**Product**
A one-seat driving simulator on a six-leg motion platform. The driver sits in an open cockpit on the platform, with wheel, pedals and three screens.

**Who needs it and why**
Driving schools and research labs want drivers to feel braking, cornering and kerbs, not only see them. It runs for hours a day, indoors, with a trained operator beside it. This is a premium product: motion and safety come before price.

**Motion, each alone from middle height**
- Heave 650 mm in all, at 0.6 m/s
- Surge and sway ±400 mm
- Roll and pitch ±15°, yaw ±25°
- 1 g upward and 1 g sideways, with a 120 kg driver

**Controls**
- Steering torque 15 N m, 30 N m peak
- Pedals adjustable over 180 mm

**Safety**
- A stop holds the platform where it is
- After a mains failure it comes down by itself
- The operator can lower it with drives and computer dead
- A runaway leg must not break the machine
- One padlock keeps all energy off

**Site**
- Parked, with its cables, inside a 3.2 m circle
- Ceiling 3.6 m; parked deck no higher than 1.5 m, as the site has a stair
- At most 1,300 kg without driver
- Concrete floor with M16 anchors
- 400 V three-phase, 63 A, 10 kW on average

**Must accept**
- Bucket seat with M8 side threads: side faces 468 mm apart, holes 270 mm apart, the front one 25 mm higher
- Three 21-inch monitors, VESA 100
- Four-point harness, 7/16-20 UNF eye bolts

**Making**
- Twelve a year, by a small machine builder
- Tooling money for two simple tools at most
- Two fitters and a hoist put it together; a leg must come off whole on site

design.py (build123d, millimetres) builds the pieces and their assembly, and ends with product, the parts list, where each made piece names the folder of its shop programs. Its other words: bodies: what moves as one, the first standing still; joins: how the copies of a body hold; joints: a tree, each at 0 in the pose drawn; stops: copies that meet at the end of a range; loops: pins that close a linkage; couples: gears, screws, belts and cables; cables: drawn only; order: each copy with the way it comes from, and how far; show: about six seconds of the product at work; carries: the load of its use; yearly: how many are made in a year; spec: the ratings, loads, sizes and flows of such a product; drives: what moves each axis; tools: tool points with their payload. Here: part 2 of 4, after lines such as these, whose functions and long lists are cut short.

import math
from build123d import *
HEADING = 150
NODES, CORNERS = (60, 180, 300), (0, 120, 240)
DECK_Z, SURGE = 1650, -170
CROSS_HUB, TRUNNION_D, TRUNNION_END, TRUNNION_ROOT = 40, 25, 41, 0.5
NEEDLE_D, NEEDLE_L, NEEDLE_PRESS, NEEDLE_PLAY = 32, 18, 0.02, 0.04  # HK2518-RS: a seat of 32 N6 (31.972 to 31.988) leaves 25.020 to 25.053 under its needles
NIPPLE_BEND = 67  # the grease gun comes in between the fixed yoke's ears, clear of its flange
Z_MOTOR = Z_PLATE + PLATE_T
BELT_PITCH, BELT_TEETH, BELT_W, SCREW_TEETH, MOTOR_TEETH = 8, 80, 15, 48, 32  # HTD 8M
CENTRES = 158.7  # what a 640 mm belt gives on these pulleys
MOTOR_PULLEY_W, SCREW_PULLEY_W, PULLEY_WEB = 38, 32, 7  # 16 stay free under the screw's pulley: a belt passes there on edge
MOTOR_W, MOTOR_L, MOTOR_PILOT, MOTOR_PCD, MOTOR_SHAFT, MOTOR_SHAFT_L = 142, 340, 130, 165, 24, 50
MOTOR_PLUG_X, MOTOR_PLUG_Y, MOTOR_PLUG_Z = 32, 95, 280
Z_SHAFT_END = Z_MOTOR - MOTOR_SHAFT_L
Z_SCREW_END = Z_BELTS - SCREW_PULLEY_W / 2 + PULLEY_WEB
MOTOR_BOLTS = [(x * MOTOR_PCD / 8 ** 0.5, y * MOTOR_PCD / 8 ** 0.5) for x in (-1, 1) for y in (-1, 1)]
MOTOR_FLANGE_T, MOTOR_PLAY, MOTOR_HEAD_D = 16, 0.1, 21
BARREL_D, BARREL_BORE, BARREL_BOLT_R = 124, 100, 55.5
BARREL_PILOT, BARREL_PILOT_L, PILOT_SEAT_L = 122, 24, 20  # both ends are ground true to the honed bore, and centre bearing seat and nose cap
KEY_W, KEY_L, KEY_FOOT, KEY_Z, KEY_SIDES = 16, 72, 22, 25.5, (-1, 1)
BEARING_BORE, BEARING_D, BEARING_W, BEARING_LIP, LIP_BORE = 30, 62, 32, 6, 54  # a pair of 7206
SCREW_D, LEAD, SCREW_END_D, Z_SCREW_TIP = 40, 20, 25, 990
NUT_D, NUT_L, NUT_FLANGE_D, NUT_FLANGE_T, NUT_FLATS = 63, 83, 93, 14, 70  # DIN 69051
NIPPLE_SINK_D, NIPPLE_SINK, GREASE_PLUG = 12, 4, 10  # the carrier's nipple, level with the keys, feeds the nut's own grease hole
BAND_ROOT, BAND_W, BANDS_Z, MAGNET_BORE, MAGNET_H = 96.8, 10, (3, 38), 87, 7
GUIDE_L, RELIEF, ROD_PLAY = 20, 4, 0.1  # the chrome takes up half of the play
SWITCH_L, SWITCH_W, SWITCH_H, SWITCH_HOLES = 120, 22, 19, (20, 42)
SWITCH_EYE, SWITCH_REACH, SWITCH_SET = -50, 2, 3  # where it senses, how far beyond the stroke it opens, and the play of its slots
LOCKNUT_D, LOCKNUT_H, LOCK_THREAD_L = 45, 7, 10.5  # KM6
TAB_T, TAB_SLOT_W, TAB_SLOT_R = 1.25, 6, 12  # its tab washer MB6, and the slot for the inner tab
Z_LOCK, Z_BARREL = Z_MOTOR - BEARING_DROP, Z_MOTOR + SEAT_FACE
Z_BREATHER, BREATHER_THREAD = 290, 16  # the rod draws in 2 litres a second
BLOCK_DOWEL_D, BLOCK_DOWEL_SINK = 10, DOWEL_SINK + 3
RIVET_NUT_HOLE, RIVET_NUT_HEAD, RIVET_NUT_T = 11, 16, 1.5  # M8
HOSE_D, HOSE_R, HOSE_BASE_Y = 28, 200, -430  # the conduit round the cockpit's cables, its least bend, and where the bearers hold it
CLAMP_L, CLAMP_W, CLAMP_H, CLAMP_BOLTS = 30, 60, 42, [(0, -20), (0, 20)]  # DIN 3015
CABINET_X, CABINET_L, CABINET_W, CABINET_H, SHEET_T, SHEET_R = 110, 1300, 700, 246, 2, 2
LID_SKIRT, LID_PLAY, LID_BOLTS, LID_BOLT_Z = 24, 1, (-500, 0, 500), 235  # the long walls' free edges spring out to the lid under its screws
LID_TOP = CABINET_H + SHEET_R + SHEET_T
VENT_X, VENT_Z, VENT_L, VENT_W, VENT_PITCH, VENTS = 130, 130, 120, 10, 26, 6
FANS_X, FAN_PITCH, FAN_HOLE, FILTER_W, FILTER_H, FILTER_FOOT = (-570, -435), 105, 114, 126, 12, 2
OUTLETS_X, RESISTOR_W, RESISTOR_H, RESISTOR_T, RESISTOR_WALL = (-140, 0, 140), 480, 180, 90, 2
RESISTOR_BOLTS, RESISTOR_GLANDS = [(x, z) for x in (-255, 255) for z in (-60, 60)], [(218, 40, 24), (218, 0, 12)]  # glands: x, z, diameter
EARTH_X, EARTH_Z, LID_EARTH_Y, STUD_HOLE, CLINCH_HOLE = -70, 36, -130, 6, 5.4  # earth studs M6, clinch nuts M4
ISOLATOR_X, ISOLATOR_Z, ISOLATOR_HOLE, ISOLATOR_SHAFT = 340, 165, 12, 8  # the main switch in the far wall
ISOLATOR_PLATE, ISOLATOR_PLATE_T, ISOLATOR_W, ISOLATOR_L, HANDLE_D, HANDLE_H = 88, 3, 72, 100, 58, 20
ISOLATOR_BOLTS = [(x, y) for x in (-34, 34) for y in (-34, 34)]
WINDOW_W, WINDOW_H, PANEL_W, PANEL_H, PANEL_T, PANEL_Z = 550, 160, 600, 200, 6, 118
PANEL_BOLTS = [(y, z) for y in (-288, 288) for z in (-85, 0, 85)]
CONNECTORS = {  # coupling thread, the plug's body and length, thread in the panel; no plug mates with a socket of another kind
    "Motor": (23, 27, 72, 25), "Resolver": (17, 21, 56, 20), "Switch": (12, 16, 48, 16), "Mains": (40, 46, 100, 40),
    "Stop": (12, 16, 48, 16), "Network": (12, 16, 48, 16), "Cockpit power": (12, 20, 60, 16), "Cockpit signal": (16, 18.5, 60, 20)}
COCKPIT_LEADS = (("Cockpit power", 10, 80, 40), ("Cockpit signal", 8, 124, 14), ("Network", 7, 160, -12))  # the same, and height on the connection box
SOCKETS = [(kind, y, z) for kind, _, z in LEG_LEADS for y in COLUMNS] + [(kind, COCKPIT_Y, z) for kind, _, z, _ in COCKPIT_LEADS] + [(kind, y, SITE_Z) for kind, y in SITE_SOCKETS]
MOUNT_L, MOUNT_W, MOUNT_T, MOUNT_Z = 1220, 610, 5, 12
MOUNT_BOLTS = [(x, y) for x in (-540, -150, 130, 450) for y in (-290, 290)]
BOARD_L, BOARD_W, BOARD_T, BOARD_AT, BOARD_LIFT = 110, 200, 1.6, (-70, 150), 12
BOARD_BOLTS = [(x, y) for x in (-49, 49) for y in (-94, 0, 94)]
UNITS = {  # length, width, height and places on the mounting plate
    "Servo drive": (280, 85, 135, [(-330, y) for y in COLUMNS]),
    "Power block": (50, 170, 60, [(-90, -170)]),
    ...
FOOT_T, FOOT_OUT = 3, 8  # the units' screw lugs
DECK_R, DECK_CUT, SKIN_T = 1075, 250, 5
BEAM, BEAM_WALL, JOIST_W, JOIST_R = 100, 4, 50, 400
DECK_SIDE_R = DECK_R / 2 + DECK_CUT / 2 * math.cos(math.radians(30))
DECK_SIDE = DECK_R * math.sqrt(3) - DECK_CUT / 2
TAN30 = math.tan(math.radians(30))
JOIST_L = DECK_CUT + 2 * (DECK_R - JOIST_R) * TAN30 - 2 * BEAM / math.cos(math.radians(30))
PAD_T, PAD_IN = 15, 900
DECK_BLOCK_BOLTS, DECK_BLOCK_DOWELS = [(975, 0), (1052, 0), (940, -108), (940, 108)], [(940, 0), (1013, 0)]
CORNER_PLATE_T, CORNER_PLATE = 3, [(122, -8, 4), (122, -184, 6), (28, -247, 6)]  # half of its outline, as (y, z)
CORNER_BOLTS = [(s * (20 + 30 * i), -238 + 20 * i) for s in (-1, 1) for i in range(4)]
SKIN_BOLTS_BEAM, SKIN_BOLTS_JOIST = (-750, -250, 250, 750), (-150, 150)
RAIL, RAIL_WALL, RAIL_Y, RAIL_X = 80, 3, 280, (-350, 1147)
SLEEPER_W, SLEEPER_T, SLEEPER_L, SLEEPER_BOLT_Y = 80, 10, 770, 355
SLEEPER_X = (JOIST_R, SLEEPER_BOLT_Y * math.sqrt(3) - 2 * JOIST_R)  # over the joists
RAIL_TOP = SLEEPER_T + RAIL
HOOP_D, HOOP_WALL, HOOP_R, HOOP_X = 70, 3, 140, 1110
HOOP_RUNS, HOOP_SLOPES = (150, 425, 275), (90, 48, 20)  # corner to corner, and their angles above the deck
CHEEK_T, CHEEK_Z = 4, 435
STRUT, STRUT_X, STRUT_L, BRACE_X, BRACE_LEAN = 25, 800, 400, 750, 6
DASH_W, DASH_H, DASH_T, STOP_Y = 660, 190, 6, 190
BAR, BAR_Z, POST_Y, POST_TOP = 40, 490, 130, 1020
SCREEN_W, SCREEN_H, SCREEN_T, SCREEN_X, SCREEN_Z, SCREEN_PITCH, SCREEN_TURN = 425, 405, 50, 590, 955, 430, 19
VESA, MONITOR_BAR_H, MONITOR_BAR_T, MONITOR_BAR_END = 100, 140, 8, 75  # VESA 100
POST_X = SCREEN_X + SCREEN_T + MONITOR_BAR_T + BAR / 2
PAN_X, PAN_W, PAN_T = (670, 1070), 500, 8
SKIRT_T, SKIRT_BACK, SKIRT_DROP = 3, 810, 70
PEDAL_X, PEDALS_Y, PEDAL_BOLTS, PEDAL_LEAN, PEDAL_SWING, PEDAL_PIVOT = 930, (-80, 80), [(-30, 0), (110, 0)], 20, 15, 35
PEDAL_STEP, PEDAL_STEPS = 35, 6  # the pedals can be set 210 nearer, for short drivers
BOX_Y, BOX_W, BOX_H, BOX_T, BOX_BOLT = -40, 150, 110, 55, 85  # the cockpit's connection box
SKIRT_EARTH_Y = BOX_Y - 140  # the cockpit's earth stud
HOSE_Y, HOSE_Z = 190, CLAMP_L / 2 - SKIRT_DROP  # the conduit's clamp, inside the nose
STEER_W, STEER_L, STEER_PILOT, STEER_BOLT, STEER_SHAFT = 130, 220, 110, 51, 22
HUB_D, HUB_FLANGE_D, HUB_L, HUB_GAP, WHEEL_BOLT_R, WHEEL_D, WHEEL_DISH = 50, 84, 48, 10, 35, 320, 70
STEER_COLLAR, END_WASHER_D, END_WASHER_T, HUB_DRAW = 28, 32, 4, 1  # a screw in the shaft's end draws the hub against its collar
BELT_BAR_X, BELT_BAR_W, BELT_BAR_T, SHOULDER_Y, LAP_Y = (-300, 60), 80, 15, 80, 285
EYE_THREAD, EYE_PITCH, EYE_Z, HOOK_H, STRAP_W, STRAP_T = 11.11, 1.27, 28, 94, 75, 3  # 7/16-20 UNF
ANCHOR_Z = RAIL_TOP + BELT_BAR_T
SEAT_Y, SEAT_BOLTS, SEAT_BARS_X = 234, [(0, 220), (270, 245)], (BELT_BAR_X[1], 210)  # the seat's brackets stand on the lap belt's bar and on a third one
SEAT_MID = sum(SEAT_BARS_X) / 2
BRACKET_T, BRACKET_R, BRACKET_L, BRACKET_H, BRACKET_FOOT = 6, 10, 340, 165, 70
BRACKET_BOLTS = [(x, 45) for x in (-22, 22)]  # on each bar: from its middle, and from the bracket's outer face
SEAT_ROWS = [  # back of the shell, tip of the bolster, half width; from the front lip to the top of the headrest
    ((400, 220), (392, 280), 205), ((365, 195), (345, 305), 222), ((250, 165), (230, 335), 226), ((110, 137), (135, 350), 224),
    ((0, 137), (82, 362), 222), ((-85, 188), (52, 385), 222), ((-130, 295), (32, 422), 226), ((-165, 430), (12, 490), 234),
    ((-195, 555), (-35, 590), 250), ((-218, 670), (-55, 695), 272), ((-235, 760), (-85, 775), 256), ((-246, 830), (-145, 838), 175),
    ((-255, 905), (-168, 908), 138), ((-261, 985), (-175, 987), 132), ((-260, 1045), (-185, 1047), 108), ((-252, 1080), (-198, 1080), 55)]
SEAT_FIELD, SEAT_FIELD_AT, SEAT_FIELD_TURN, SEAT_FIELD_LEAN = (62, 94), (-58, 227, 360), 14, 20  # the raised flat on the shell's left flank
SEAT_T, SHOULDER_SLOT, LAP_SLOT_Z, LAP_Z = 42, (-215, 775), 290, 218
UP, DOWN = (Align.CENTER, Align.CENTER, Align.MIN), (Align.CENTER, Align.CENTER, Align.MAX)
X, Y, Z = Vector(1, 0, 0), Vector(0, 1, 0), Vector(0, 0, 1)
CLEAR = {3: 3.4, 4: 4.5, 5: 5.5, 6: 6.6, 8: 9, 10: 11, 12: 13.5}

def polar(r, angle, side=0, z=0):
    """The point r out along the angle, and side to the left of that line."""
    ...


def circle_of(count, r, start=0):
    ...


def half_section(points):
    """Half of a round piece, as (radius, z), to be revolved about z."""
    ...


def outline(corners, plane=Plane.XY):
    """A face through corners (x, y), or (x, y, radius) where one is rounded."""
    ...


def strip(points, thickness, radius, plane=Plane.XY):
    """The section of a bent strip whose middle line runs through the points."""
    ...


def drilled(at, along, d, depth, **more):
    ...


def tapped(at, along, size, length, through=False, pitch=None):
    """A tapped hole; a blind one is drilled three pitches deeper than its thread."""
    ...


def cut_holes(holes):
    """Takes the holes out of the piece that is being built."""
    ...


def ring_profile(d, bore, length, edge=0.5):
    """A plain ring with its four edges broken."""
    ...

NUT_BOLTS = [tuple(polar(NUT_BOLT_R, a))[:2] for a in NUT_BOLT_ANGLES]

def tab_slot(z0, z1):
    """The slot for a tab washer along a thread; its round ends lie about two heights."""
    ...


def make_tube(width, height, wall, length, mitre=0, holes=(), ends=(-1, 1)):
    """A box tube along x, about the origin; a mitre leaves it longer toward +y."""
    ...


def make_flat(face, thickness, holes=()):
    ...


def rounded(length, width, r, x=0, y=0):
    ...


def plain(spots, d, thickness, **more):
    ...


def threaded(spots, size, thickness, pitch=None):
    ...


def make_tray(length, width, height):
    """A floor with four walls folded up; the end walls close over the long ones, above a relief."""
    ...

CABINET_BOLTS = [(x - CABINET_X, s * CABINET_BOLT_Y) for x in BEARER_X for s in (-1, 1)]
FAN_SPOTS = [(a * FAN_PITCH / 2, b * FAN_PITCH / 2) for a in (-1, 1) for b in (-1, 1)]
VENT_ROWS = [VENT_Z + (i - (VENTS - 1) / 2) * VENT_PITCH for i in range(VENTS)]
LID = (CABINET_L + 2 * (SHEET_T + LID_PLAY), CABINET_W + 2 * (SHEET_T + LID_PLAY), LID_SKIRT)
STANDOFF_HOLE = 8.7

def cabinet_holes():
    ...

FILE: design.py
def make_cabinet():
    with BuildPart() as cabinet:
        add(make_tray(CABINET_L, CABINET_W, CABINET_H))
        for plane, columns, way in ((Plane.XZ, [VENT_X], Y), (Plane.YZ, [0], X), (Plane.XZ, OUTLETS_X, -Y)):
            with BuildSketch(plane):
                with Locations(*[(u, z) for u in columns for z in VENT_ROWS]):
                    SlotOverall(VENT_L, VENT_W)
            extrude(amount=CABINET_L, dir=way, mode=Mode.SUBTRACT)
        extrude(Plane.YZ * rounded(WINDOW_W, WINDOW_H, 6, 0, PANEL_Z), CABINET_L, dir=-X, mode=Mode.SUBTRACT)
        cut_holes(cabinet_holes() + plain(CABINET_BOLTS, CLEAR[8], SHEET_T) + plain(MOUNT_BOLTS, STANDOFF_HOLE, SHEET_T)
                  + [drilled((x + u, -CABINET_W / 2, VENT_Z + v), Y, d, SHEET_T) for x in FANS_X for u, v, d in [(0, 0, FAN_HOLE)] + [(*p, CLEAR[4]) for p in FAN_SPOTS]]
                  + [drilled((x, -CABINET_W / 2, VENT_Z + z), Y, d, SHEET_T) for x, z, d in [(*p, CLEAR[6]) for p in RESISTOR_BOLTS] + [(x, z, d + 1) for x, z, d in RESISTOR_GLANDS]]
                  + [drilled((ISOLATOR_X + x, -CABINET_W / 2, ISOLATOR_Z + z), Y, d, SHEET_T) for x, z, d in [(0, 0, ISOLATOR_HOLE)] + [(*p, CLEAR[4]) for p in ISOLATOR_BOLTS]])
    return cabinet.part


def make_cabinet_lid():
    with BuildPart() as lid:
        add(make_tray(*LID))
        cut_holes([drilled((x, s * LID[1] / 2, LID_TOP - LID_BOLT_Z), -s * Y, CLEAR[4], SHEET_T) for x in LID_BOLTS for s in (-1, 1)]
                  + plain([(EARTH_X, -LID_EARTH_Y)], STUD_HOLE, SHEET_T))
    return lid.part


def socket_panel_holes():
    return plain(PANEL_BOLTS, CLEAR[4], PANEL_T) + [tapped((-y, z - PANEL_Z, PANEL_T), -Z, CONNECTORS[kind][3], PANEL_T, True, 1.5) for kind, y, z in SOCKETS]


def make_socket_panel():
    return make_flat(rounded(PANEL_W, PANEL_H, 6), PANEL_T, socket_panel_holes())


def unit_bolts(name):
    length, _, _, spots = UNITS[name]
    return [(x + s * (length / 2 + FOOT_OUT), y) for x, y in spots for s in (-1, 1)]


def mounting_plate_holes():
    board = [(BOARD_AT[0] + x, BOARD_AT[1] + y) for x, y in BOARD_BOLTS]
    return plain(MOUNT_BOLTS, CLEAR[6], MOUNT_T) + threaded([p for name in UNITS for p in unit_bolts(name)], 5, MOUNT_T) + threaded(board, 3, MOUNT_T)


def make_mounting_plate():
    return make_flat(rounded(MOUNT_L, MOUNT_W, 10), MOUNT_T, mounting_plate_holes())


def make_logic_board():
    return make_flat(rounded(BOARD_L, BOARD_W, 2), BOARD_T, plain(BOARD_BOLTS, 3.2, BOARD_T))


# ---- Deck
DECK_BEAM = (BEAM, BEAM, BEAM_WALL, DECK_SIDE - BEAM * TAN30, 30)
DECK_CORNER = (BEAM, BEAM, BEAM_WALL, DECK_CUT - BEAM * TAN30, 30)
DECK_JOIST = (JOIST_W, BEAM, BEAM_WALL, JOIST_L, -30)
COCKPIT_BOLTS = [(x, s * SLEEPER_BOLT_Y) for x in SLEEPER_X for s in (-1, 1)]
SKIN_BOLTS = [tuple(polar(r, a + turn, s))[:2] for a in CORNERS for r, turn, spots in ((DECK_SIDE_R - BEAM / 2, 60, SKIN_BOLTS_BEAM), (JOIST_R, 0, SKIN_BOLTS_JOIST)) for s in spots]


def deck_beam_holes():
    """Beams and joists are drilled and tapped once the frame is welded, through the holes of the skin."""
    return [tapped((x, 0, BEAM / 2), -Z, 4, BEAM_WALL, True) for x in SKIN_BOLTS_BEAM]


def make_deck_beam():
    return make_tube(*DECK_BEAM, deck_beam_holes())


def deck_corner_holes():
    return [drilled((0, -BEAM / 2, 0), Y, 6, BEAM_WALL)]  # vents the welded frame


def make_deck_corner():
    return make_tube(*DECK_CORNER, deck_corner_holes())


def deck_joist_holes():
    """The cockpit's nuts pass the lower wall, and bear on the upper one."""
    aft = Vector(SLEEPER_X[1], SLEEPER_BOLT_Y).rotate(Axis.Z, -120).Y
    return ([tapped((x, 0, BEAM / 2), -Z, 4, BEAM_WALL, True) for x in SKIN_BOLTS_JOIST]
            + [drilled((s * x, 0, wall * BEAM / 2), -wall * Z, d, BEAM_WALL) for s in (-1, 1) for x in (SLEEPER_BOLT_Y, aft) for wall, d in ((1, 12), (-1, 26))])


def make_deck_joist():
    return make_tube(*DECK_JOIST, deck_joist_holes())


def deck_pad_holes():
    return threaded(DECK_BLOCK_BOLTS, 12, PAD_T) + plain(DECK_BLOCK_DOWELS, BLOCK_DOWEL_D, PAD_T, ream=BLOCK_DOWEL_D)


def make_deck_pad():
    wide = DECK_CUT / 2 + (DECK_R - PAD_IN) * TAN30
    return make_flat(outline([(PAD_IN, -wide, 10), (DECK_R, -DECK_CUT / 2), (DECK_R, DECK_CUT / 2), (PAD_IN, wide, 10)]), PAD_T, deck_pad_holes())


def make_corner_plate():
    """Covers the seams between frame, pad and block."""
    return make_flat(outline([(-y, z, r) for y, z, r in CORNER_PLATE] + CORNER_PLATE[::-1]), CORNER_PLATE_T, plain(CORNER_BOLTS, CLEAR[6], CORNER_PLATE_T))


def deck_skin_holes():
    return plain(SKIN_BOLTS, CLEAR[4], SKIN_T, countersink=9) + plain(COCKPIT_BOLTS, 12, SKIN_T)


def make_deck_skin():
    return make_flat(outline([(*tuple(polar(DECK_R, a, s * DECK_CUT / 2))[:2], 8) for a in CORNERS for s in (-1, 1)]), SKIN_T, deck_skin_holes())


# ---- Cockpit
def hoop_corners():
    """The hoop's centre line as (x, z), from the rail to the dash."""
    corners = [Vector(HOOP_X, RAIL_TOP)]
    for run, slope in zip(HOOP_RUNS, HOOP_SLOPES):
        corners.append(corners[-1] + polar(run, 180 - slope))
    return corners


def make_hoop():
    with BuildPart() as hoop:
        with BuildLine() as path:
            FilletPolyline(*[(c.X, 0, c.Y) for c in hoop_corners()], radius=HOOP_R)
        with BuildSketch(Plane.XY.offset(RAIL_TOP)):
            with Locations((HOOP_X, 0)):
                Circle(HOOP_D / 2)
                Circle(HOOP_D / 2 - HOOP_WALL, mode=Mode.SUBTRACT)
        sweep(path=path.wire())
    return hoop.part


def make_dash_cheek():
    """Fills the corner under the hoop, up to the dash."""
    _, _, knee, end = hoop_corners()
    steep, flat = HOOP_SLOPES[1:]
    gap = HOOP_D / 2 + 0.2
    knee += polar(gap / math.cos(math.radians((steep - flat) / 2)), 270 - (steep + flat) / 2)
    end += polar(gap, 270 - flat)
    toe = knee + polar((knee.Y - CHEEK_Z - 15) / math.sin(math.radians(steep)), -steep)
    heel = end + polar(DASH_H / 2 - gap, 270 - flat)
    return make_flat(outline([(toe.X, CHEEK_Z, 5), (toe.X, toe.Y), (knee.X, knee.Y, HOOP_R - gap), (end.X, end.Y), (heel.X, heel.Y), (POST_X - BAR, CHEEK_Z, 30)]), CHEEK_T)


RAIL_TUBE = (RAIL, RAIL, RAIL_WALL, RAIL_X[1] - RAIL_X[0])
STRUT_TUBE = (STRUT, STRUT, 2, STRUT_L)
BAR_TUBE = (BAR, BAR, 3, 2 * RAIL_Y - CHEEK_T)
POST_TUBE = (BAR, BAR, 3, POST_TOP - BAR_Z - BAR / 2)
POST_MID = (POST_TOP + BAR_Z + BAR / 2) / 2
SKIRT_X, SKIRT_Y = RAIL_X[1] + SKIRT_T, RAIL_Y + RAIL / 2  # its inner faces
MONITOR_KINK = SCREEN_PITCH / 2 + SCREEN_T * math.tan(math.radians(SCREEN_TURN / 2))
VESA_BOLTS = [(a * VESA / 2, b * VESA / 2) for a in (-1, 1) for b in (-1, 1)]
STEER_BOLTS = [(a * STEER_BOLT, b * STEER_BOLT) for a in (-1, 1) for b in (-1, 1)]


def make_rail():
    return make_tube(*RAIL_TUBE)


def make_strut():
    return make_tube(*STRUT_TUBE)


def make_brace():
    return make_tube(*STRUT_TUBE, BRACE_LEAN, ends=(-1,))


def make_dash_bar():
    return make_tube(*BAR_TUBE)


def make_monitor_post():
    return make_tube(*POST_TUBE)


def make_sleeper():
    return make_flat(rounded(SLEEPER_W, SLEEPER_L, 20), SLEEPER_T, plain([(0, s * SLEEPER_BOLT_Y) for s in (-1, 1)], 12, SLEEPER_T))


def harness_bar_holes():
    return (threaded([(0, s * y) for s in (-1, 1) for y in (SHOULDER_Y, LAP_Y)], EYE_THREAD, BELT_BAR_T, EYE_PITCH)
            + threaded([(x, s * (SEAT_Y + BRACKET_T - y)) for s in (-1, 1) for x, y in BRACKET_BOLTS], 8, BELT_BAR_T))


def make_harness_bar():
    return make_flat(rounded(BELT_BAR_W, 2 * RAIL_Y + 56, 10), BELT_BAR_T, harness_bar_holes())


def foot_pan_holes():
    row = sorted({PEDAL_X + x - i * PEDAL_STEP for x, _ in PEDAL_BOLTS for i in range(PEDAL_STEPS + 1)})
    return threaded([(x, y) for y in PEDALS_Y for x in row], 8, PAN_T)


def make_foot_pan():
    return make_flat(rounded(PAN_X[1] - PAN_X[0], PAN_W, 8, sum(PAN_X) / 2), PAN_T, foot_pan_holes())


def make_dash():
    return make_flat(rounded(DASH_W, DASH_H, 30), DASH_T, plain([(0, 0)], STEER_PILOT + 0.4, DASH_T) + plain(STEER_BOLTS, CLEAR[8], DASH_T) + plain([(-STOP_Y, 0)], 22.5, DASH_T))


def nose_skirt_holes():
    holes = [(BOX_Y + s * BOX_BOLT, 0, CLEAR[5]) for s in (-1, 1)] + [(SKIRT_EARTH_Y, 0, STUD_HOLE)] + [(HOSE_Y + y, HOSE_Z, CLEAR[6]) for _, y in CLAMP_BOLTS]
    return [drilled((SKIRT_X + SKIRT_T, y, z), -X, d, SKIRT_T) for y, z, d in holes]


def make_nose_skirt():
    x, y = SKIRT_X + SKIRT_T / 2, SKIRT_Y + SKIRT_T / 2
    with BuildPart() as skirt:
        extrude(strip([(SKIRT_BACK, -y), (x, -y), (x, y), (SKIRT_BACK, y)], SKIRT_T, 1.5 * SKIRT_T, Plane.XY.offset(-SKIRT_DROP)), SKIRT_DROP + RAIL_TOP - 10, dir=Z)
        cut_holes(nose_skirt_holes())
    return skirt.part


def monitor_places():
    """The middle of each monitor's back, in the monitor bar's frame; x points away from the driver."""
    return [Location()] + [Pos(0, s * MONITOR_KINK) * Rot(0, 0, s * SCREEN_TURN) * Pos(0, s * MONITOR_KINK) for s in (1, -1)]


def monitor_bar_holes():
    return [drilled((m * Pos(0, y, z)).position, Plane(m).x_dir, CLEAR[4], MONITOR_BAR_T) for m in monitor_places() for y, z in VESA_BOLTS]


def make_monitor_bar():
    half = MONITOR_BAR_T / 2
    kink = Vector(half, MONITOR_KINK + half * math.tan(math.radians(SCREEN_TURN / 2)))
    end = (monitor_places()[1] * Pos(half, MONITOR_BAR_END)).position
    with BuildPart() as bar:
        extrude(strip([(end.X, -end.Y), (kink.X, -kink.Y), (kink.X, kink.Y), (end.X, end.Y)], MONITOR_BAR_T, 3 * half), MONITOR_BAR_H / 2, both=True, dir=Z)
        cut_holes(monitor_bar_holes())
    return bar.part


BRACKET_FEET = [(bar - SEAT_MID + x, y) for bar in SEAT_BARS_X for x, y in BRACKET_BOLTS]


def make_seat_bracket():
    """A folded angle with its foot under the seat; both ends have both heights of hole, so that it serves left and right."""
    t, end = BRACKET_T / 2, BRACKET_L / 2
    half = [(end, 0), (end, BRACKET_H, 20), (end - 70, BRACKET_H, 20)]
    with BuildPart() as bracket:
        extrude(strip([(BRACKET_FOOT, t), (t, t), (t, BRACKET_H)], BRACKET_T, BRACKET_R + t, Plane.YZ), end, both=True)
        extrude(outline([*half, (0, BRACKET_H - 70, 80), *[(-x, *rest) for x, *rest in reversed(half)]], Plane.XZ), BRACKET_FOOT, both=True, mode=Mode.INTERSECT)
        cut_holes(plain(BRACKET_FEET, CLEAR[8], BRACKET_T) + [drilled((x - SEAT_MID, 0, z - ANCHOR_Z), Y, CLEAR[8], BRACKET_T) for x, _ in SEAT_BOLTS for _, z in SEAT_BOLTS])
    return bracket.part


def wheel_hub_profile():
    b, neck = STEER_SHAFT / 2, HUB_L - 10
    return [(b + 0.5, 0), (HUB_D / 2 - 1, 0), (HUB_D / 2, 1), (HUB_D / 2, neck), (HUB_FLANGE_D / 2, neck), (HUB_FLANGE_D / 2, HUB_L - 1), (HUB_FLANGE_D / 2 - 1, HUB_L),
            (b + 0.5, HUB_L), (b, HUB_L - 0.5), (b, 0.5)]


HUB_KEY = (6, STEER_SHAFT / 2 + 2.8)  # keyway to DIN 6885: width, reach from the axis


def wheel_hub_holes():
    return [tapped((*p, HUB_L), -Z, 5, 10, True) for p in circle_of(6, WHEEL_BOLT_R, 30)] + [tapped((HUB_D / 2, 0, 20), -X, 6, HUB_D / 2 - HUB_KEY[1], True)]


def make_wheel_hub():
    with BuildPart() as hub:
        revolve(half_section(wheel_hub_profile()), Axis.Z)
        Box(HUB_KEY[1], HUB_KEY[0], HUB_L, align=(Align.MIN, Align.CENTER, Align.MIN), mode=Mode.SUBTRACT)
        cut_holes(wheel_hub_holes())
    return hub.part


# ---- Bought: fasteners
HEADS = {3: (5.5, 2.5), 4: (7, 3), 5: (8.5, 4), 6: (10, 5), 8: (13, 6), 10: (16, 8), 12: (18, 10)}  # ISO 4762: head, key


def make_screw(name):
    standard, size = name.split(" M")
    d, length = map(int, size.split("x"))
    r, (head, key) = d / 2, HEADS[d]
    shank = [(0, -length), (r - 0.5, -length), (r, 0.5 - length)]
    top, sides = {"ISO4762": (d, [(r, 0), (head / 2, 0), (head / 2, 0.9 * d), (head / 2 - 0.1 * d, d)]),
                  "ISO7380": (0.55 * d, [(r, 0), (0.95 * d, 0), (0.95 * d, 0.08 * d), (0.75 * d, 0.35 * d), (0.4 * d, 0.55 * d)]),
                  "ISO10642": (0, [(r, -0.62 * d), (1.12 * d, 0)]), "ISO4026": (0, [(r, 0)])}[standard]
    with BuildPart() as screw:
        revolve(half_section([*shank, *sides, (0, top)]), Axis.Z)
        with BuildSketch(Plane.XY.offset(top)):
            RegularPolygon(key / 2 if standard == "ISO4762" else 0.28 * d, 6, major_radius=False)
        extrude(amount=-0.45 * d, mode=Mode.SUBTRACT)
    return screw.part


def make_hexagon_screw(d, length, flats, height):
    r = d / 2
    with BuildPart() as screw:
        with BuildSketch():
            RegularPolygon(flats / 2, 6, major_radius=False)
        extrude(amount=height)
        revolve(half_section([(0, 0), (flats, 0), (flats, height - flats / 4), (flats / 2, height), (0, height)]), Axis.Z, mode=Mode.INTERSECT)
        revolve(half_section([(0, -length), (r - 0.5, -length), (r, 0.5 - length), (r, 0), (0, 0)]), Axis.Z)
    return screw.part


def make_nut(d, flats, height, overall):
    with BuildPart() as nut:
        with BuildSketch():
            RegularPolygon(flats / 2, 6, major_radius=False)
        extrude(amount=height)
        Cylinder(0.45 * flats, overall, align=UP)
        Cylinder(d / 2, overall, align=UP, mode=Mode.SUBTRACT)
    return nut.part


def make_ring(d, bore, length):
    with BuildPart() as ring:
        Cylinder(d / 2, length, align=UP)
        Cylinder(bore / 2, length, align=UP, mode=Mode.SUBTRACT)
    return ring.part


def make_round(profile):
    with BuildPart() as piece:
        revolve(half_section(profile), Axis.Z)
    return piece.part


def make_dowel(d, length):
    return make_round([(0, 0), (d / 2 - 1, 0), (d / 2, 1), (d / 2, length - 1), (d / 2 - 1, length), (0, length)])


def make_key(width, height, length):
    """A parallel key that lies along z, its underside on x = 0."""
    with BuildPart() as key:
        with BuildSketch(Plane.YZ):
            SlotOverall(length, width, rotation=90)
        extrude(amount=height)
    return key.part


def make_hex_fitting(thread, reach, flats, height, top, bore=0):
    """A threaded stem under a hexagon, with the round profile top above it."""
    with BuildPart() as fitting:
        with BuildSketch():
            RegularPolygon(flats / 2, 6, major_radius=False)
        extrude(amount=height)
        revolve(half_section([(0, -reach), (thread / 2, -reach), (thread / 2, height), *top, (0, top[-1][1])]), Axis.Z)
        if bore:
            cut_holes([drilled((0, 0, top[-1][1]), -Z, bore, 8)])
    return fitting.part


def make_grease_nipple():
    """Its head is bent over toward +y."""
    head = make_round([(0, 0), (2.45, 0), (2.45, 9.3), (3.25, 10.3), (3.25, 11.4), (1.6, 14), (0, 14)])
    with BuildPart() as nipple:
        add(make_hex_fitting(6, 5.5, 9, 11, [(2.5, 12)]))
        with Locations(Pos(0, 0, 7) * Rot(-NIPPLE_BEND, 0, 0)):
            add(head)
    return nipple.part


def make_flush_nipple():
    return make_hex_fitting(6, 6, 7, 2.5, [(3, 3)], 2)


def make_grease_plug():
    return make_hex_fitting(GREASE_PLUG, 8, 13, 4, [(4.5, 4.5)])


def make_breather():
    return make_hex_fitting(BREATHER_THREAD, 5.5, 19, 4, [(8.5, 4), (8.5, 5), (6, 6)])


def make_board_pillar():
    return make_hex_fitting(3, 6, 5.5, BOARD_LIFT, [(2, BOARD_LIFT)], 3)


def make_clinch_nut():
    return make_round([(2, -0.9), (CLINCH_HOLE / 2, -0.9), (CLINCH_HOLE / 2, 0), (3.95, 0), (3.95, 2), (2, 2)])


def make_rivet_nut():
    """As it is sold; setting folds its neck behind the wall."""
    r, head = RIVET_NUT_HOLE / 2 - 0.05, RIVET_NUT_HEAD / 2
    return make_round([(4, -19), (r, -19), (r, 0), (head, 0), (head, RIVET_NUT_T), (4.5, RIVET_NUT_T), (4.5, -11), (4, -11)])


def make_earth_stud():
    return make_round([(0, 0), (3, 0), (3, 15.4), (2.4, 16), (0, 16)])


LUG_T, LUG_END = 1, (18.4, 0, 2.8)

def make_ring_terminal():
    with BuildPart() as terminal:
        Cylinder(6, LUG_T, align=UP)
        Box(13, 4.8, LUG_T, align=(Align.MIN, Align.CENTER, Align.MIN))
        with Locations(Plane(LUG_END, z_dir=-X)):
            Cylinder(2.75, 6.2, align=UP)
        Cylinder(3.2, LUG_T, align=UP, mode=Mode.SUBTRACT)
    return terminal.part


CABLE_TIE_W, CABLE_TIE_T, LEG_BUNDLE, HOOP_BUNDLE = 4.8, 1.3, 6, 28


def make_cable_tie(d, bundle):
    """Drawn tight round a tube, and round the cables that lie on it toward +x."""
    r, b = d / 2, bundle / 2
    a = math.degrees(math.acos((r - b) / (r + b)))
    with BuildPart() as tie:
        with BuildSketch():
            for t, mode in ((CABLE_TIE_T, Mode.ADD), (0, Mode.SUBTRACT)):
                Circle(r + t, mode=mode)
                with Locations((r + b, 0)):
                    Circle(b + t, mode=mode)
                Polygon(polar(r + t, -a), X * (r + b) + polar(b + t, -a), X * (r + b) + polar(b + t, a), polar(r + t, a), align=None, mode=mode)
        extrude(amount=CABLE_TIE_W / 2, both=True)
        with PolarLocations(r + 3, 1, a + 10):
            Box(5, 8, 8)
    return tie.part


def make_hose_clamp():
    """Its two halves are drawn as one"""
    with BuildPart() as clamp:
        extrude(rounded(CLAMP_L, CLAMP_W, 4), CLAMP_H)
        cut_holes([drilled((-CLAMP_L / 2, 0, CLAMP_H / 2), X, HOSE_D, CLAMP_L), *plain(CLAMP_BOLTS, CLEAR[6], CLAMP_H)])
    return clamp.part


def make_tube_plug(size, wall):
    with BuildPart() as plug:
        extrude(rounded(size, size, 2 * wall), 4)
        extrude(rounded(size - 2 * wall, size - 2 * wall, wall), -14)
    return plug.part


# ---- Bought: bearings, seals and the drive
def make_needle_bearing():
    return make_round(ring_profile(NEEDLE_D, TRUNNION_D + NEEDLE_PLAY, NEEDLE_L))


def ball_rows(r, shoulder):
    """The two rows of balls, drawn as plain bands."""
    return [p for z in (BEARING_W / 4, 3 * BEARING_W / 4) for p in ((shoulder, z - 4.5), (r, z - 2), (r, z + 2), (shoulder, z + 4.5))]


def make_bearing_outer():
    r = BEARING_D / 2
    return make_round([(r, BEARING_W - 1), (r, 1), (r - 1, 0), (26, 0), *ball_rows(27.6, 26), (26, BEARING_W), (r - 1, BEARING_W)])


def make_bearing_inner():
    r = BEARING_BORE / 2
    return make_round([(r, BEARING_W - 1), (r, 1), (r + 1, 0), (21, 0), (21, 3), *ball_rows(27.55, 25.95), (21, BEARING_W - 3), (21, BEARING_W), (r + 1, BEARING_W)])


def make_locknut():
    with BuildPart() as nut:
        revolve(half_section([(BEARING_BORE / 2, 0), (19, 0), (LOCKNUT_D / 2, 2), (LOCKNUT_D / 2, LOCKNUT_H), (BEARING_BORE / 2, LOCKNUT_H)]), Axis.Z)
        with PolarLocations(LOCKNUT_D / 2, 4):
            Box(4, 5, LOCKNUT_H, align=UP, mode=Mode.SUBTRACT)
    return nut.part


def make_tab_washer():
    """One tab lies in the shaft's slot, and one is bent into a slot of the nut once that is tight."""
    with BuildPart() as washer:
        Cylinder(19, TAB_T, align=UP)
        with PolarLocations(21, 12, 180 + 360 / 13, 360 * 12 / 13):
            Box(7, 4, TAB_T, align=UP)
        with Locations((-22, 0)):
            Box(4, 4, TAB_T, align=(Align.MIN, Align.CENTER, Align.MIN))
            Box(TAB_T, 4, 5, align=(Align.MIN, Align.CENTER, Align.MIN))
        Cylinder(BEARING_BORE / 2 + 0.05, TAB_T, align=UP, mode=Mode.SUBTRACT)
        with Locations((SCREW_END_D / 2 + 0.05, 0)):
            Box(4, TAB_SLOT_W - 1, TAB_T, align=(Align.MIN, Align.CENTER, Align.MIN))
    return washer.part


DRIVE_KEY, Z_DRIVE_KEY = (8, 7, 22), Z_SHAFT_END + 16  # DIN 6885 A, sunk 4


def cut_keyed_end(d, end, drop=0):
    """The keyway and the tapped centre of a pulley's seat."""
    extrude(Plane.YZ.offset(d / 2 - 4) * rounded(DRIVE_KEY[0], DRIVE_KEY[2], 3.9, 0, Z_DRIVE_KEY - drop), 5, mode=Mode.SUBTRACT)
    cut_holes([drilled((0, 0, end - drop), Z, 8, 19)])


def make_ball_screw():
    """The ball track is drawn at its outer diameter."""
    r, end, j, clip = SCREW_D / 2, SCREW_END_D / 2, BEARING_BORE / 2, Z_SCREW_TIP + GUIDE_L + 0.1
    start = Z_LOCK - LOCK_THREAD_L
    with BuildPart() as screw:
        revolve(half_section([(0, Z_SCREW_END), (end - 0.5, Z_SCREW_END), (end, Z_SCREW_END + 0.5), (end, start), (j - 1, start), (j, start + 1), (j, Z_BARREL),
                              (r, Z_BARREL), (r, Z_SCREW_TIP - 2), (r - 2, Z_SCREW_TIP), (end, Z_SCREW_TIP), (end, clip), (11.95, clip), (11.95, clip + 1.3), (end, clip + 1.3),
                              (end, clip + 4), (end - 1, clip + 5), (0, clip + 5)]), Axis.Z)
        extrude(tab_slot(start, Z_LOCK), TAB_SLOT_W, mode=Mode.SUBTRACT)
        cut_keyed_end(SCREW_END_D, Z_SCREW_END)
    return screw.part


def make_ball_nut():
    b, r = SCREW_D / 2 + 0.05, (NUT_D - 0.02) / 2
    with BuildPart() as nut:
        revolve(half_section([(b, 0), (NUT_FLANGE_D / 2, 0), (NUT_FLANGE_D / 2, NUT_FLANGE_T), (r, NUT_FLANGE_T), (r, NUT_L - 1), (r - 1, NUT_L), (b, NUT_L)]), Axis.Z)
        Box(NUT_FLANGE_D + 2, NUT_FLATS, NUT_L, align=UP, mode=Mode.INTERSECT)
        cut_holes(plain(NUT_BOLTS, CLEAR[8], NUT_FLANGE_T) + [drilled((-NUT_D / 2, 0, NUT_FLANGE_T + KEY_Z), X, 4, NUT_D / 2)])
    return nut.part


def make_circlip():
    with BuildPart() as ring:
        with BuildSketch():
            with Locations((0, 0.6)):
                Circle(14.35)
            with Locations((0, -13)):
                Rectangle(12.2, 6)
            Circle(11.95, mode=Mode.SUBTRACT)
            Rectangle(4.2, 20, align=(Align.CENTER, Align.MAX), mode=Mode.SUBTRACT)
        extrude(amount=1.2)
    return ring.part


def make_guide_band():
    with BuildPart() as band:
        add(make_ring(BARREL_BORE - 0.2, BAND_ROOT, BAND_W))
        Box(BARREL_BORE, 3, BAND_W, align=(Align.MIN, Align.CENTER, Align.MIN), mode=Mode.SUBTRACT)
    return band.part


def make_o_ring():
    with BuildPart() as ring:
        Torus(BARREL_PILOT / 2 + 1.5, 1.5)
    return ring.part


def make_lip_seal(d, bore, height):
    r, b = d / 2, bore / 2
    return make_round([(r, 0), (r, height), (b, height), (b, height - 1.5), (b + 1.5, 1), (b + 2.5, 1), (b + 2.5, height - 2), (r - 1.5, height - 2), (r - 1.5, 0)])


def square_body(width, corner):
    a, b = width / 2, width / 2 - corner
    return outline([(a, -b), (a, b), (b, a), (-b, a), (-a, b), (-a, -b), (-b, -a), (b, -a)])


MOTOR_SOCKETS = ((-1, "Motor"), (1, "Resolver"))  # power and brake; resolver and thermistor


def make_servo_motor():
    with BuildPart() as motor:
        extrude(square_body(MOTOR_W, 5), MOTOR_FLANGE_T)
        extrude(square_body(MOTOR_W - 4, 28), MOTOR_L - 100)
        extrude(Plane.XY.offset(MOTOR_L - 100) * square_body(MOTOR_W, 12), 100)  # brake
        with Locations((0, 0, 130)):  # cooling ribs
            with PolarLocations(MOTOR_W / 2 - 2, 4):
                with GridLocations(1, 15, 1, 5):
                    Box(6, 6, 190, mode=Mode.SUBTRACT)
        Cylinder(MOTOR_PILOT / 2, 3.5, align=DOWN)
        for s, kind in MOTOR_SOCKETS:  # angled, with pins
            with Locations((s * MOTOR_PLUG_X, MOTOR_W / 2, MOTOR_PLUG_Z)):
                Box(32, 40, 32, align=(Align.CENTER, Align.MIN, Align.MIN))
            with Locations((s * MOTOR_PLUG_X, MOTOR_PLUG_Y, MOTOR_PLUG_Z)):
                Cylinder(CONNECTORS[kind][0] / 2, 16, align=DOWN)
        cut_holes([drilled((0, 0, -3.5), Z, MOTOR_SHAFT + 0.06, 63.6)] + plain(MOTOR_BOLTS, 10, MOTOR_FLANGE_T)
                  + [drilled((*p, MOTOR_FLANGE_T), Z, 26, MOTOR_L - 100 - MOTOR_FLANGE_T) for p in MOTOR_BOLTS])  # the flutes behind its tapped corners
    return motor.part


def make_motor_shaft():
    with BuildPart() as shaft:
        with Locations((0, 0, -MOTOR_SHAFT_L)):
            Cylinder(MOTOR_SHAFT / 2, MOTOR_SHAFT_L + 60, align=UP)
        cut_keyed_end(MOTOR_SHAFT, Z_SHAFT_END, Z_MOTOR)
    return shaft.part


def make_resolver_cover():
    with BuildPart() as cover:
        extrude(rounded(MOTOR_W - 16, MOTOR_W - 16, 24), 36)
        fillet(cover.edges().group_by(Axis.Z)[-1], 8)
    return cover.part


def pitch_radius(teeth):
    return teeth * BELT_PITCH / (2 * math.pi)


BELT_TOOTH = [(1, 3.2), (2.1, 2.1), (2.8, 0)]  # half a tooth: along the belt, under the land
BELT_LAND, BELT_BACK = 0.7, 1.6  # from the pitch line
BELT_LEAN = math.asin((pitch_radius(SCREW_TEETH) - pitch_radius(MOTOR_TEETH)) / CENTRES)
BELT_RUN = CENTRES * math.cos(BELT_LEAN)


def make_pulley(teeth, width, bore, flanged):
    r = pitch_radius(teeth) - BELT_LAND
    groove = [(r - deep - 0.2, s * (wide + 0.2)) for s in (-1, 1) for wide, deep in ([*BELT_TOOTH, (2.9, -1)])[::s]]
    with BuildPart() as pulley:
        with BuildSketch():
            Circle(r)
            with PolarLocations(0, teeth):
                Polygon(*groove[::-1], align=None, mode=Mode.SUBTRACT)
        extrude(amount=width)
        if flanged:
            with Locations((0, 0, 1.5), (0, 0, width - 1.5)):
                Cylinder(r + 3.5, 3)
        with Locations((0, 0, PULLEY_WEB)):
            Cylinder(bore / 2, width, align=UP, mode=Mode.SUBTRACT)
            Box(bore / 2 + 3.3, DRIVE_KEY[0], width, align=(Align.MIN, Align.CENTER, Align.MIN), mode=Mode.SUBTRACT)
        cut_holes([drilled((0, 0, 0), Z, CLEAR[8], PULLEY_WEB, countersink=17.92)])
    return pulley.part


def on_belt(s, out):
    """The point s along the belt from where it leaves the screw's pulley, and out from its pitch line."""
    big, small, a = pitch_radius(SCREW_TEETH), pitch_radius(MOTOR_TEETH), BELT_LEAN
    wrap = small * (math.pi - 2 * a)
    if s < BELT_RUN:
        return polar(big + out, 90 - math.degrees(a), -s)
    if s < BELT_RUN + wrap:
        return X * CENTRES + polar(small + out, 90 - math.degrees(a + (s - BELT_RUN) / small))
    if s < 2 * BELT_RUN + wrap:
        return X * CENTRES + polar(small + out, math.degrees(a) - 90, BELT_RUN + wrap - s)
    return polar(big + out, math.degrees(a - (s - 2 * BELT_RUN - wrap) / big) - 90)


def make_belt():
    tooth = [(s * wide, -BELT_LAND - deep) for s in (-1, 1) for wide, deep in BELT_TOOTH[::s]]
    big, small = (pitch_radius(n) + BELT_BACK for n in (SCREW_TEETH, MOTOR_TEETH))
    a, b = on_belt(0, BELT_BACK), on_belt(BELT_RUN, BELT_BACK)
    with BuildPart() as belt:
        with BuildSketch():
            with BuildLine():
                Line(a, b)
                ThreePointArc(b, (CENTRES + small, 0), (b.X, -b.Y))
                Line((b.X, -b.Y), (a.X, -a.Y))
                ThreePointArc((a.X, -a.Y), (-big, 0), a)
            make_face()
            Polygon(*[on_belt((k + 0.5) * BELT_PITCH + s, out) for k in range(BELT_TEETH) for s, out in tooth][::-1], align=None, mode=Mode.SUBTRACT)
        extrude(amount=BELT_W / 2, both=True)
    return belt.part


# ---- Bought: electrics
def make_limit_switch():
    with BuildPart() as switch:
        Box(SWITCH_H, SWITCH_W, SWITCH_L, align=(Align.MIN, Align.CENTER, Align.CENTER))
        chamfer(switch.edges().group_by(Axis.X)[-1], 2)
        with BuildSketch(Plane.YZ):
            with Locations(*[(0, z) for z in SWITCH_HOLES]):
                SlotCenterToCenter(2 * SWITCH_SET, CLEAR[4], rotation=90)
        extrude(amount=SWITCH_H, mode=Mode.SUBTRACT)
    return switch.part


SOCKET_FLANGE = 4


def make_socket(kind):
    thread, _, _, stem = CONNECTORS[kind]
    return make_hex_fitting(stem, PANEL_T + 8, stem + 4, SOCKET_FLANGE, [(thread / 2, SOCKET_FLANGE), (thread / 2, SOCKET_FLANGE + 16)])


def make_plug(kind):
    thread, d, length, _ = CONNECTORS[kind]
    r = d / 2
    return make_round([(0, 16), (thread / 2, 16), (thread / 2, 0), (r, 0), (r, 20), (r - 1.5, 21), (r - 1.5, length - 16), (r - 0.5, length - 15), (r - 0.5, length - 4), (r - 3, length), (0, length)])


def make_socket_cap(kind):
    thread, d, _, _ = CONNECTORS[kind]
    return make_round([(0, 16), (thread / 2, 16), (thread / 2, 0), (d / 2, 0), (d / 2, 18), (d / 2 - 2, 20), (0, 20)])


def make_unit(name):
    """A unit of the cabinet, with a screw lug at each end and its terminals on top."""
    length, width, height, _ = UNITS[name]
    with BuildPart() as unit:
        Box(length, width, height - 8, align=UP)
        Box(length + 4 * FOOT_OUT, min(width, 40), FOOT_T, align=UP)
        with Locations((-length / 2 + 12, 0, 0), (length / 2 - 12, 0, 0)):
            Box(16, width - 4, height, align=UP)
        if name in ("Servo drive", "Braking chopper", "Return-home unit", "Motion computer", "Power supply"):  # cooling fins
            with Locations((0, 0, height - 8)):
                with GridLocations(1, 12, 1, int(width / 12) - 1):
                    Box(length - 60, 6, 30, mode=Mode.SUBTRACT)
        if name == "Transformer":  # the gaps between its three coils
            with Locations((0, -width / 6, height / 2), (0, width / 6, height / 2)):
                Box(length, 8, height / 2, mode=Mode.SUBTRACT)
        cut_holes(plain([(s * (length / 2 + FOOT_OUT), 0) for s in (-1, 1)], CLEAR[5], FOOT_T))
    return unit.part


def make_fan():
    with BuildPart() as fan:
        extrude(rounded(120, 120, 6), 38)
        Cylinder(57.5, 38, align=UP, mode=Mode.SUBTRACT)
        Cylinder(27, 36, align=UP)
        with PolarLocations(42, 4):
            Box(34, 4, 4, align=UP)
        with Locations((0, 0, 21)):
            with PolarLocations(39, 5):
                Box(30, 36, 2, rotation=(40, 0, 0))
        cut_holes([drilled(p, Z, 4, 12) for p in FAN_SPOTS])
    return fan.part


def make_fan_filter():
    """The grille; its mat is left out"""
    with BuildPart() as grille:
        extrude(rounded(FILTER_W, FILTER_W, 6), FILTER_H)
        cut_holes(plain([(0, 0)], FAN_HOLE, FILTER_H) + plain(FAN_SPOTS, CLEAR[4], FILTER_H) + [drilled((*p, FILTER_FOOT), Z, 10, FILTER_H) for p in FAN_SPOTS])
        with Locations((0, 0, FILTER_H)):
            with GridLocations(1, 11, 1, 9):
                Box(FAN_HOLE + 4, 2, 3, align=DOWN)
    return grille.part


def make_braking_resistor():
    """Three wound tubes in a slotted guard with a closed floor, whose open back lies on z = 0; the leads leave a terminal box at one end."""
    wall, box = RESISTOR_WALL, 36
    with BuildPart() as resistor:
        Box(RESISTOR_W, RESISTOR_H, RESISTOR_T, align=UP)
        Box(2 * RESISTOR_BOLTS[-1][0] + 24, RESISTOR_H, wall, align=UP)
        Box(RESISTOR_W - 2 * box, RESISTOR_H - 2 * wall, RESISTOR_T - wall, align=UP, mode=Mode.SUBTRACT)
        with Locations((0, 0, 15)):
            with GridLocations(16, 1, 25, 1):
                Box(8, RESISTOR_H, RESISTOR_T - 30, align=(Align.CENTER, Align.MIN, Align.MIN), mode=Mode.SUBTRACT)
                Box(8, RESISTOR_H - 30, RESISTOR_T, align=UP, mode=Mode.SUBTRACT)
        with Locations(*[(0, y, RESISTOR_T / 2) for y in (-52, 0, 52)]):
            Cylinder(16, RESISTOR_W - box, rotation=(0, 90, 0))
        for x, y, d in RESISTOR_GLANDS:
            with Locations((x, y)):
                Cylinder(d / 2, 14, align=DOWN)
        cut_holes(plain(RESISTOR_BOLTS, CLEAR[6], wall))
    return resistor.part


def make_main_switch():
    """Its indexing part bears on the wall's inside at z = 0; behind it lie three stages of two poles each."""
    with BuildPart() as switch:
        extrude(rounded(ISOLATOR_PLATE - 4, ISOLATOR_PLATE - 4, 4), 22)
        extrude(rounded(ISOLATOR_W, ISOLATOR_W, 4), ISOLATOR_L)
        cut_holes([drilled((0, 0, 0), Z, ISOLATOR_SHAFT + 0.1, 12)] + [drilled(p, Z, 4, 12) for p in ISOLATOR_BOLTS])
    return switch.part


def padlock_hole(way):
    return [drilled(way * (HANDLE_D / 2 - 6) + Z * (ISOLATOR_PLATE_T + HANDLE_H - 7), way, 8, 12)]


def make_switch_plate():
    """A padlock passes its collar and the handle's rim only when the switch is off."""
    with BuildPart() as plate:
        extrude(rounded(ISOLATOR_PLATE, ISOLATOR_PLATE, 4), ISOLATOR_PLATE_T)
        add(make_ring(HANDLE_D + 7, HANDLE_D + 1, ISOLATOR_PLATE_T + HANDLE_H))
        cut_holes(plain([(0, 0)], ISOLATOR_SHAFT + 0.1, ISOLATOR_PLATE_T) + plain(ISOLATOR_BOLTS, CLEAR[4], ISOLATOR_PLATE_T) + padlock_hole(Y))
    return plate.part


def make_switch_handle():
    r, shaft, base, top = HANDLE_D / 2, ISOLATOR_SHAFT / 2, ISOLATOR_PLATE_T + 0.1, ISOLATOR_PLATE_T + HANDLE_H
    with BuildPart() as handle:
        revolve(half_section([(0, -12), (shaft, -12), (shaft, base), (r, base), (r, top), (r - 3, top), (r - 3, base + 3), (0, base + 3)]), Axis.Z)
        extrude(Plane.XY.offset(base) * rounded(12, HANDLE_D - 3, 2), HANDLE_H + 14, dir=Z)
        cut_holes(padlock_hole(X))
    return handle.part


BOX_OUTLETS = [13 * i for i in range(-5, 6)]


def box_socket(z):
    return Plane((-BOX_T / 2, BOX_W / 2, z), z_dir=Y)


def make_connection_box():
    """Its back lies on x = 0."""
    with BuildPart() as box:
        extrude(Plane.YZ * rounded(BOX_W, BOX_H, 8), -BOX_T)
        extrude(Plane.YZ * rounded(2 * BOX_BOLT + 16, 30, 4), -FOOT_T)
        for kind, _, _, z in COCKPIT_LEADS:
            with Locations(box_socket(z)):
                Cylinder(CONNECTORS[kind][0] / 2, 16, align=UP)
        with Locations(*[(-BOX_T / 2 - 12, y, BOX_H / 2 + 12) for y in BOX_OUTLETS]):
            Cylinder(6, 16, align=DOWN)
        cut_holes([drilled((0, s * BOX_BOLT, 0), -X, CLEAR[5], FOOT_T) for s in (-1, 1)])
    return box.part


def make_stop_button():
    return make_round([(0, -DASH_T - 14), (11, -DASH_T - 14), (11, 0), (15, 0), (15, 11), (10, 11), (10, 18), (20, 20), (20, 30), (14, 36), (0, 38)])


def make_stop_contacts():
    with BuildPart() as contacts:
        Box(32, 42, 48, align=UP)
        cut_holes([drilled((0, 0, 0), Z, 22, 14)])
    return contacts.part


# ---- Bought: the cockpit's fittings
SCREEN_GLASS = (SCREEN_W - 36, SCREEN_H - 48)


def make_monitor():
    """Its VESA pad lies on x = 0, and it faces -x."""
    with BuildPart() as monitor:
        extrude(Plane.YZ.offset(-SCREEN_T) * rounded(SCREEN_W, SCREEN_H, 6), SCREEN_T - 10)
        chamfer(monitor.edges().group_by(Axis.X)[-1], 5)
        extrude(Plane.YZ * rounded(VESA + 40, VESA + 60, 12), -10)
        extrude(Plane.YZ.offset(-SCREEN_T) * rounded(*SCREEN_GLASS, 1), 5, mode=Mode.SUBTRACT)
        cut_holes([drilled((0, y, z), -X, 4, 11) for y, z in VESA_BOLTS])
    return monitor.part


def make_screen():
    with BuildPart() as screen:
        extrude(Plane.YZ.offset(2 - SCREEN_T) * rounded(*SCREEN_GLASS, 1), 3)
    return screen.part


STEER_KEY, STEER_KEY_Z = (6, 6, 28), DASH_T + HUB_GAP + 20  # sunk 3.5
STEER_END = DASH_T + HUB_GAP + HUB_L - HUB_DRAW


def make_steering_motor():
    with BuildPart() as motor:
        extrude(square_body(STEER_W, 5), 14)
        extrude(square_body(STEER_W - 4, 26), STEER_L - 50)
        extrude(Plane.XY.offset(STEER_L - 50) * square_body(STEER_W, 12), 50)  # encoder and amplifier
        Cylinder(STEER_PILOT / 2, 3.5, align=DOWN)
        cut_holes([drilled((0, 0, -3.5), Z, STEER_SHAFT + 0.06, 63.6)] + [drilled(p, Z, 8, 14) for p in STEER_BOLTS])
    return motor.part


def make_steering_shaft():
    with BuildPart() as shaft:
        with Locations((0, 0, 60)):
            Cylinder((STEER_SHAFT - 0.01) / 2, 60 + STEER_END, align=DOWN)
        with Locations((0, 0, -DASH_T)):
            Cylinder(STEER_COLLAR / 2, HUB_GAP, align=DOWN)
        cut_holes([drilled((0, 0, -STEER_END), Z, 8, 19)])
        with BuildSketch(Plane.YZ.offset(STEER_SHAFT / 2 - 3.5)):
            with Locations((0, -STEER_KEY_Z)):
                SlotOverall(STEER_KEY[2], STEER_KEY[0], rotation=90)
        extrude(amount=5, mode=Mode.SUBTRACT)
    return shaft.part


def make_steering_wheel():
    rim = WHEEL_D / 2 - 16
    with BuildPart() as wheel:
        with Locations((0, 0, WHEEL_DISH)):
            Torus(rim, 16)
        Cylinder(46, 4, align=UP)
        for angle in (0, 180, 270):
            side = Plane((0, 0, 0), x_dir=polar(1, angle), z_dir=polar(1, angle - 90))
            extrude(strip([(30, 2), (52, 2), (rim - 26, WHEEL_DISH), (rim, WHEEL_DISH)], 4, 10, side), 12, both=True)
        cut_holes(plain(circle_of(6, WHEEL_BOLT_R, 30), CLEAR[5], 4) + plain([(0, 0)], 50, 4))
    return wheel.part


PEDAL_AXIS = Pos(0, 0, PEDAL_PIVOT) * Rot(0, PEDAL_LEAN, 0)


def make_pedal_base():
    """Two cheeks with the pivot and a stop pin on each side of the lever; the spring and the sensor are in the case ahead."""
    with BuildPart() as base:
        extrude(rounded(170, 70, 8, 40), 8)
        for y in (-10.1, 18.1):
            extrude(outline([(-18, 8), (70, 8), (50, 95, 12), (-12, 100, 12)], Plane.XZ.offset(-y)), 8)
        with Locations(*[p * Rot(90, 0, 0) for p in (PEDAL_AXIS * Pos(-13, 0, 45), PEDAL_AXIS * Rot(0, PEDAL_SWING, 0) * Pos(13, 0, 45))]):
            Cylinder(5, 30)
        with Locations(PEDAL_AXIS * Rot(90, 0, 0)):
            Cylinder(6, 30)
        with Locations((68, 0, 8)):
            Box(56, 44, 36, align=UP)
        cut_holes(plain(PEDAL_BOLTS, CLEAR[8], 8))
    return base.part


def make_pedal_lever():
    with BuildPart() as lever:
        Cylinder(16, 20, rotation=(90, 0, 0))
        Box(16, 20, 190, align=UP)
        extrude(Plane.YZ.offset(-8) * rounded(70, 100, 12, 0, 170), -6)
        Cylinder(6.03, 20, rotation=(90, 0, 0), mode=Mode.SUBTRACT)
    return lever.part


def seat_section(back, tip, half):
    """One U of the bucket: the shell outside, the padding inside."""
    back, tip = Vector(back[0], 0, back[1]), Vector(tip[0], 0, tip[1])
    deep = (tip - back).length
    thick, side = min(SEAT_T, 0.6 * deep), min(SEAT_T, 0.35 * half)
    room = deep - thick
    forward, rim = (tip - back).normalized(), (half - 0.45 * side, deep)
    shell = [(0.45 * half, 0.01 * deep), (0.8 * half, 0.11 * deep), (0.97 * half, 0.42 * deep), (half, 0.8 * deep), rim]
    padding = [(0.38 * (half - side), thick), (0.74 * (half - side), thick + 0.08 * room), (0.94 * (half - side), thick + 0.35 * room), (half - side, thick + 0.8 * room), rim]
    sides = [[(-u, v) for u, v in reversed(right)] + [(0, middle)] + right for right, middle in ((shell, 0), (padding, thick))]
    return Wire([Edge.make_spline([back + Y * u + forward * v for u, v in points], parameters=list(range(11))) for points in (sides[0], sides[1][::-1])])


CUSHIONS = [Pos(-168, s * 218, 615) * Rot(0, -11, 0) * Rot(0, 0, s * 130) for s in (-1, 1)]


def make_wing_pad():
    with BuildPart() as pad:
        Box(48, 124, 220)
        fillet(pad.edges(), 22)
    return pad.part


def make_seat():
    with BuildPart() as seat:
        add(Solid.make_loft([seat_section(*row) for row in SEAT_ROWS]))
        for s in (-1, 1):
            with Locations(*[Plane((x, s * SEAT_Y, z), z_dir=-s * Y) for x, z in SEAT_BOLTS]):
                Cylinder(18, 42, align=UP)
            extrude(Plane.YZ.offset(SHOULDER_SLOT[0]) * rounded(STRAP_W + 20, 40, 14, s * SHOULDER_Y, SHOULDER_SLOT[1]), 90, both=True, mode=Mode.SUBTRACT)
            extrude(Plane.XZ.offset(-s * 200) * rounded(STRAP_W + 20, 36, 14, BELT_BAR_X[1], LAP_SLOT_Z), 70, both=True, mode=Mode.SUBTRACT)
        field = Pos(SEAT_FIELD_AT) * Rot(0, -SEAT_FIELD_LEAN, 0) * Rot(0, 0, SEAT_FIELD_TURN) * Rot(90, 0, 0)
        extrude(field * rounded(*SEAT_FIELD, 8), 22)
        cut_holes([drilled((x, s * SEAT_Y, z), -s * Y, 8, 18) for x, z in SEAT_BOLTS for s in (-1, 1)])
        with Locations(*CUSHIONS):
            add(make_wing_pad(), mode=Mode.SUBTRACT)
    return seat.part


def make_harness():
    aft, lap, (slot_x, slot_z), hook = *BELT_BAR_X, SHOULDER_SLOT, ANCHOR_Z + HOOK_H
    shoulder = [(aft, hook), (aft, hook + 30), (slot_x - 50, slot_z), (slot_x + 50, slot_z), (-135, 560), (-70, 320), (-20, LAP_Z), (lap, LAP_Z)]
    half = [(LAP_Y, hook), (LAP_Y, LAP_SLOT_Z), (160, LAP_SLOT_Z), (135, LAP_Z)]
    with BuildPart() as harness:
        extrude(strip(half + [(-y, z) for y, z in reversed(half)], STRAP_T, 20, Plane.YZ.offset(lap)), STRAP_W / 2, both=True)
        for s in (-1, 1):
            extrude(strip(shoulder, STRAP_T, 25, Plane.XZ.offset(s * SHOULDER_Y)), STRAP_W / 2, both=True)
    return harness.part


def make_buckle():
    return make_round([(0, 0), (36, 0), (36, 12), (30, 18), (14, 18), (14, 24), (0, 24)])


def make_eye_bolt():
    with BuildPart() as eye:
        revolve(half_section([(0, -BELT_BAR_T + 1), (EYE_THREAD / 2, -BELT_BAR_T + 1), (EYE_THREAD / 2, 0), (12.5, 0), (12.5, 6), (9, 10), (0, 10)]), Axis.Z)
        with Locations((0, 0, EYE_Z)):
            Torus(17.5, 5, rotation=(90, 0, 0))
    return eye.part


def make_snap_hook():
    with BuildPart() as hook:
        with Locations((0, 0, EYE_Z + 28.8)):
            Torus(20, 3.5, rotation=(0, 90, 0))
        extrude(Plane.YZ * rounded(STRAP_W + 8, 20, 4, 0, HOOK_H - 10), 5, both=True)
    return hook.part


# ---- Where each copy stands, on which body, and when it goes in
BASE = Rot(0, 0, HEADING)
DECK = BASE * Pos(SURGE, 0, DECK_Z)
FLIP = Rot(180, 0, 0)
PLACES, BODIES, SCREWS, JOINS, JOINTS, LOOPS, COUPLES, DRIVES, STOPS, CABLES, LUGS, ORDER = {}, {"base": []}, {}, [], [], [], [], [], [], [], [], []
SCREW_WORDS = {"ISO4762": "Cap screw", "ISO7380": "Button screw", "ISO10642": "Countersunk screw", "ISO4026": "Set screw", "ISO4017": "Hexagon screw"}


def put(piece, body, *places):
    known = PLACES.setdefault(piece, [])
    names = [f"{piece}-{len(known) + i + 1}" for i in range(len(places))]
    known.extend(places)
    BODIES.setdefault(body, []).extend(names)
    return names


def way_of(frame, way=Z):
    return Plane(frame).from_local_coords(way) - frame.position


def step(steps, names, way, travel):
    steps.append({"put": names, "from": way, "travel": travel})
    return names


def fit(steps, piece, body, places, way=Z, travel=40):
    """Copies that come in together; way is given in the frame of the first."""
    places = places if isinstance(places, list) else [places]
    return step(steps, put(piece, body, *places), way_of(places[0], way), travel)


def screw_in(steps, standard, body, frame, spots, z=0, sunk=0):
    """Screws of class 8.8 whose heads bear on the height z of the frame; on the legs, joints and cockpit they go in with thread lock."""
    word, size = standard.split()
    piece = f"{SCREW_WORDS[word]} {size}"
    SCREWS[piece] = standard
    return fit(steps, piece, body, [frame * Pos(*p, z) for p in spots], Z, int(size.split("x")[1]) + sunk + 5)


def group(steps, name, inner, way, travel):
    steps.append({"group": name, "steps": inner})
    step(steps, ["@" + name], way, travel)


def join(how, names, others):
    JOINS.extend([a, b, how] for a in names for b in others)


def hinge(name, on, moves, at, axis, **more):
    JOINTS.append({"name": name, "type": "hinge", "on": on, "moves": moves, "at": at, "axis": axis, **more})


def facing(frame, at, way, x=None):
    return frame * (Plane(at, z_dir=way) if x is None else Plane(at, x_dir=x, z_dir=way)).location


def point(body, frame, at, way):
    return [body, (frame * Pos(at)).position, way_of(frame, Vector(way).normalized())]
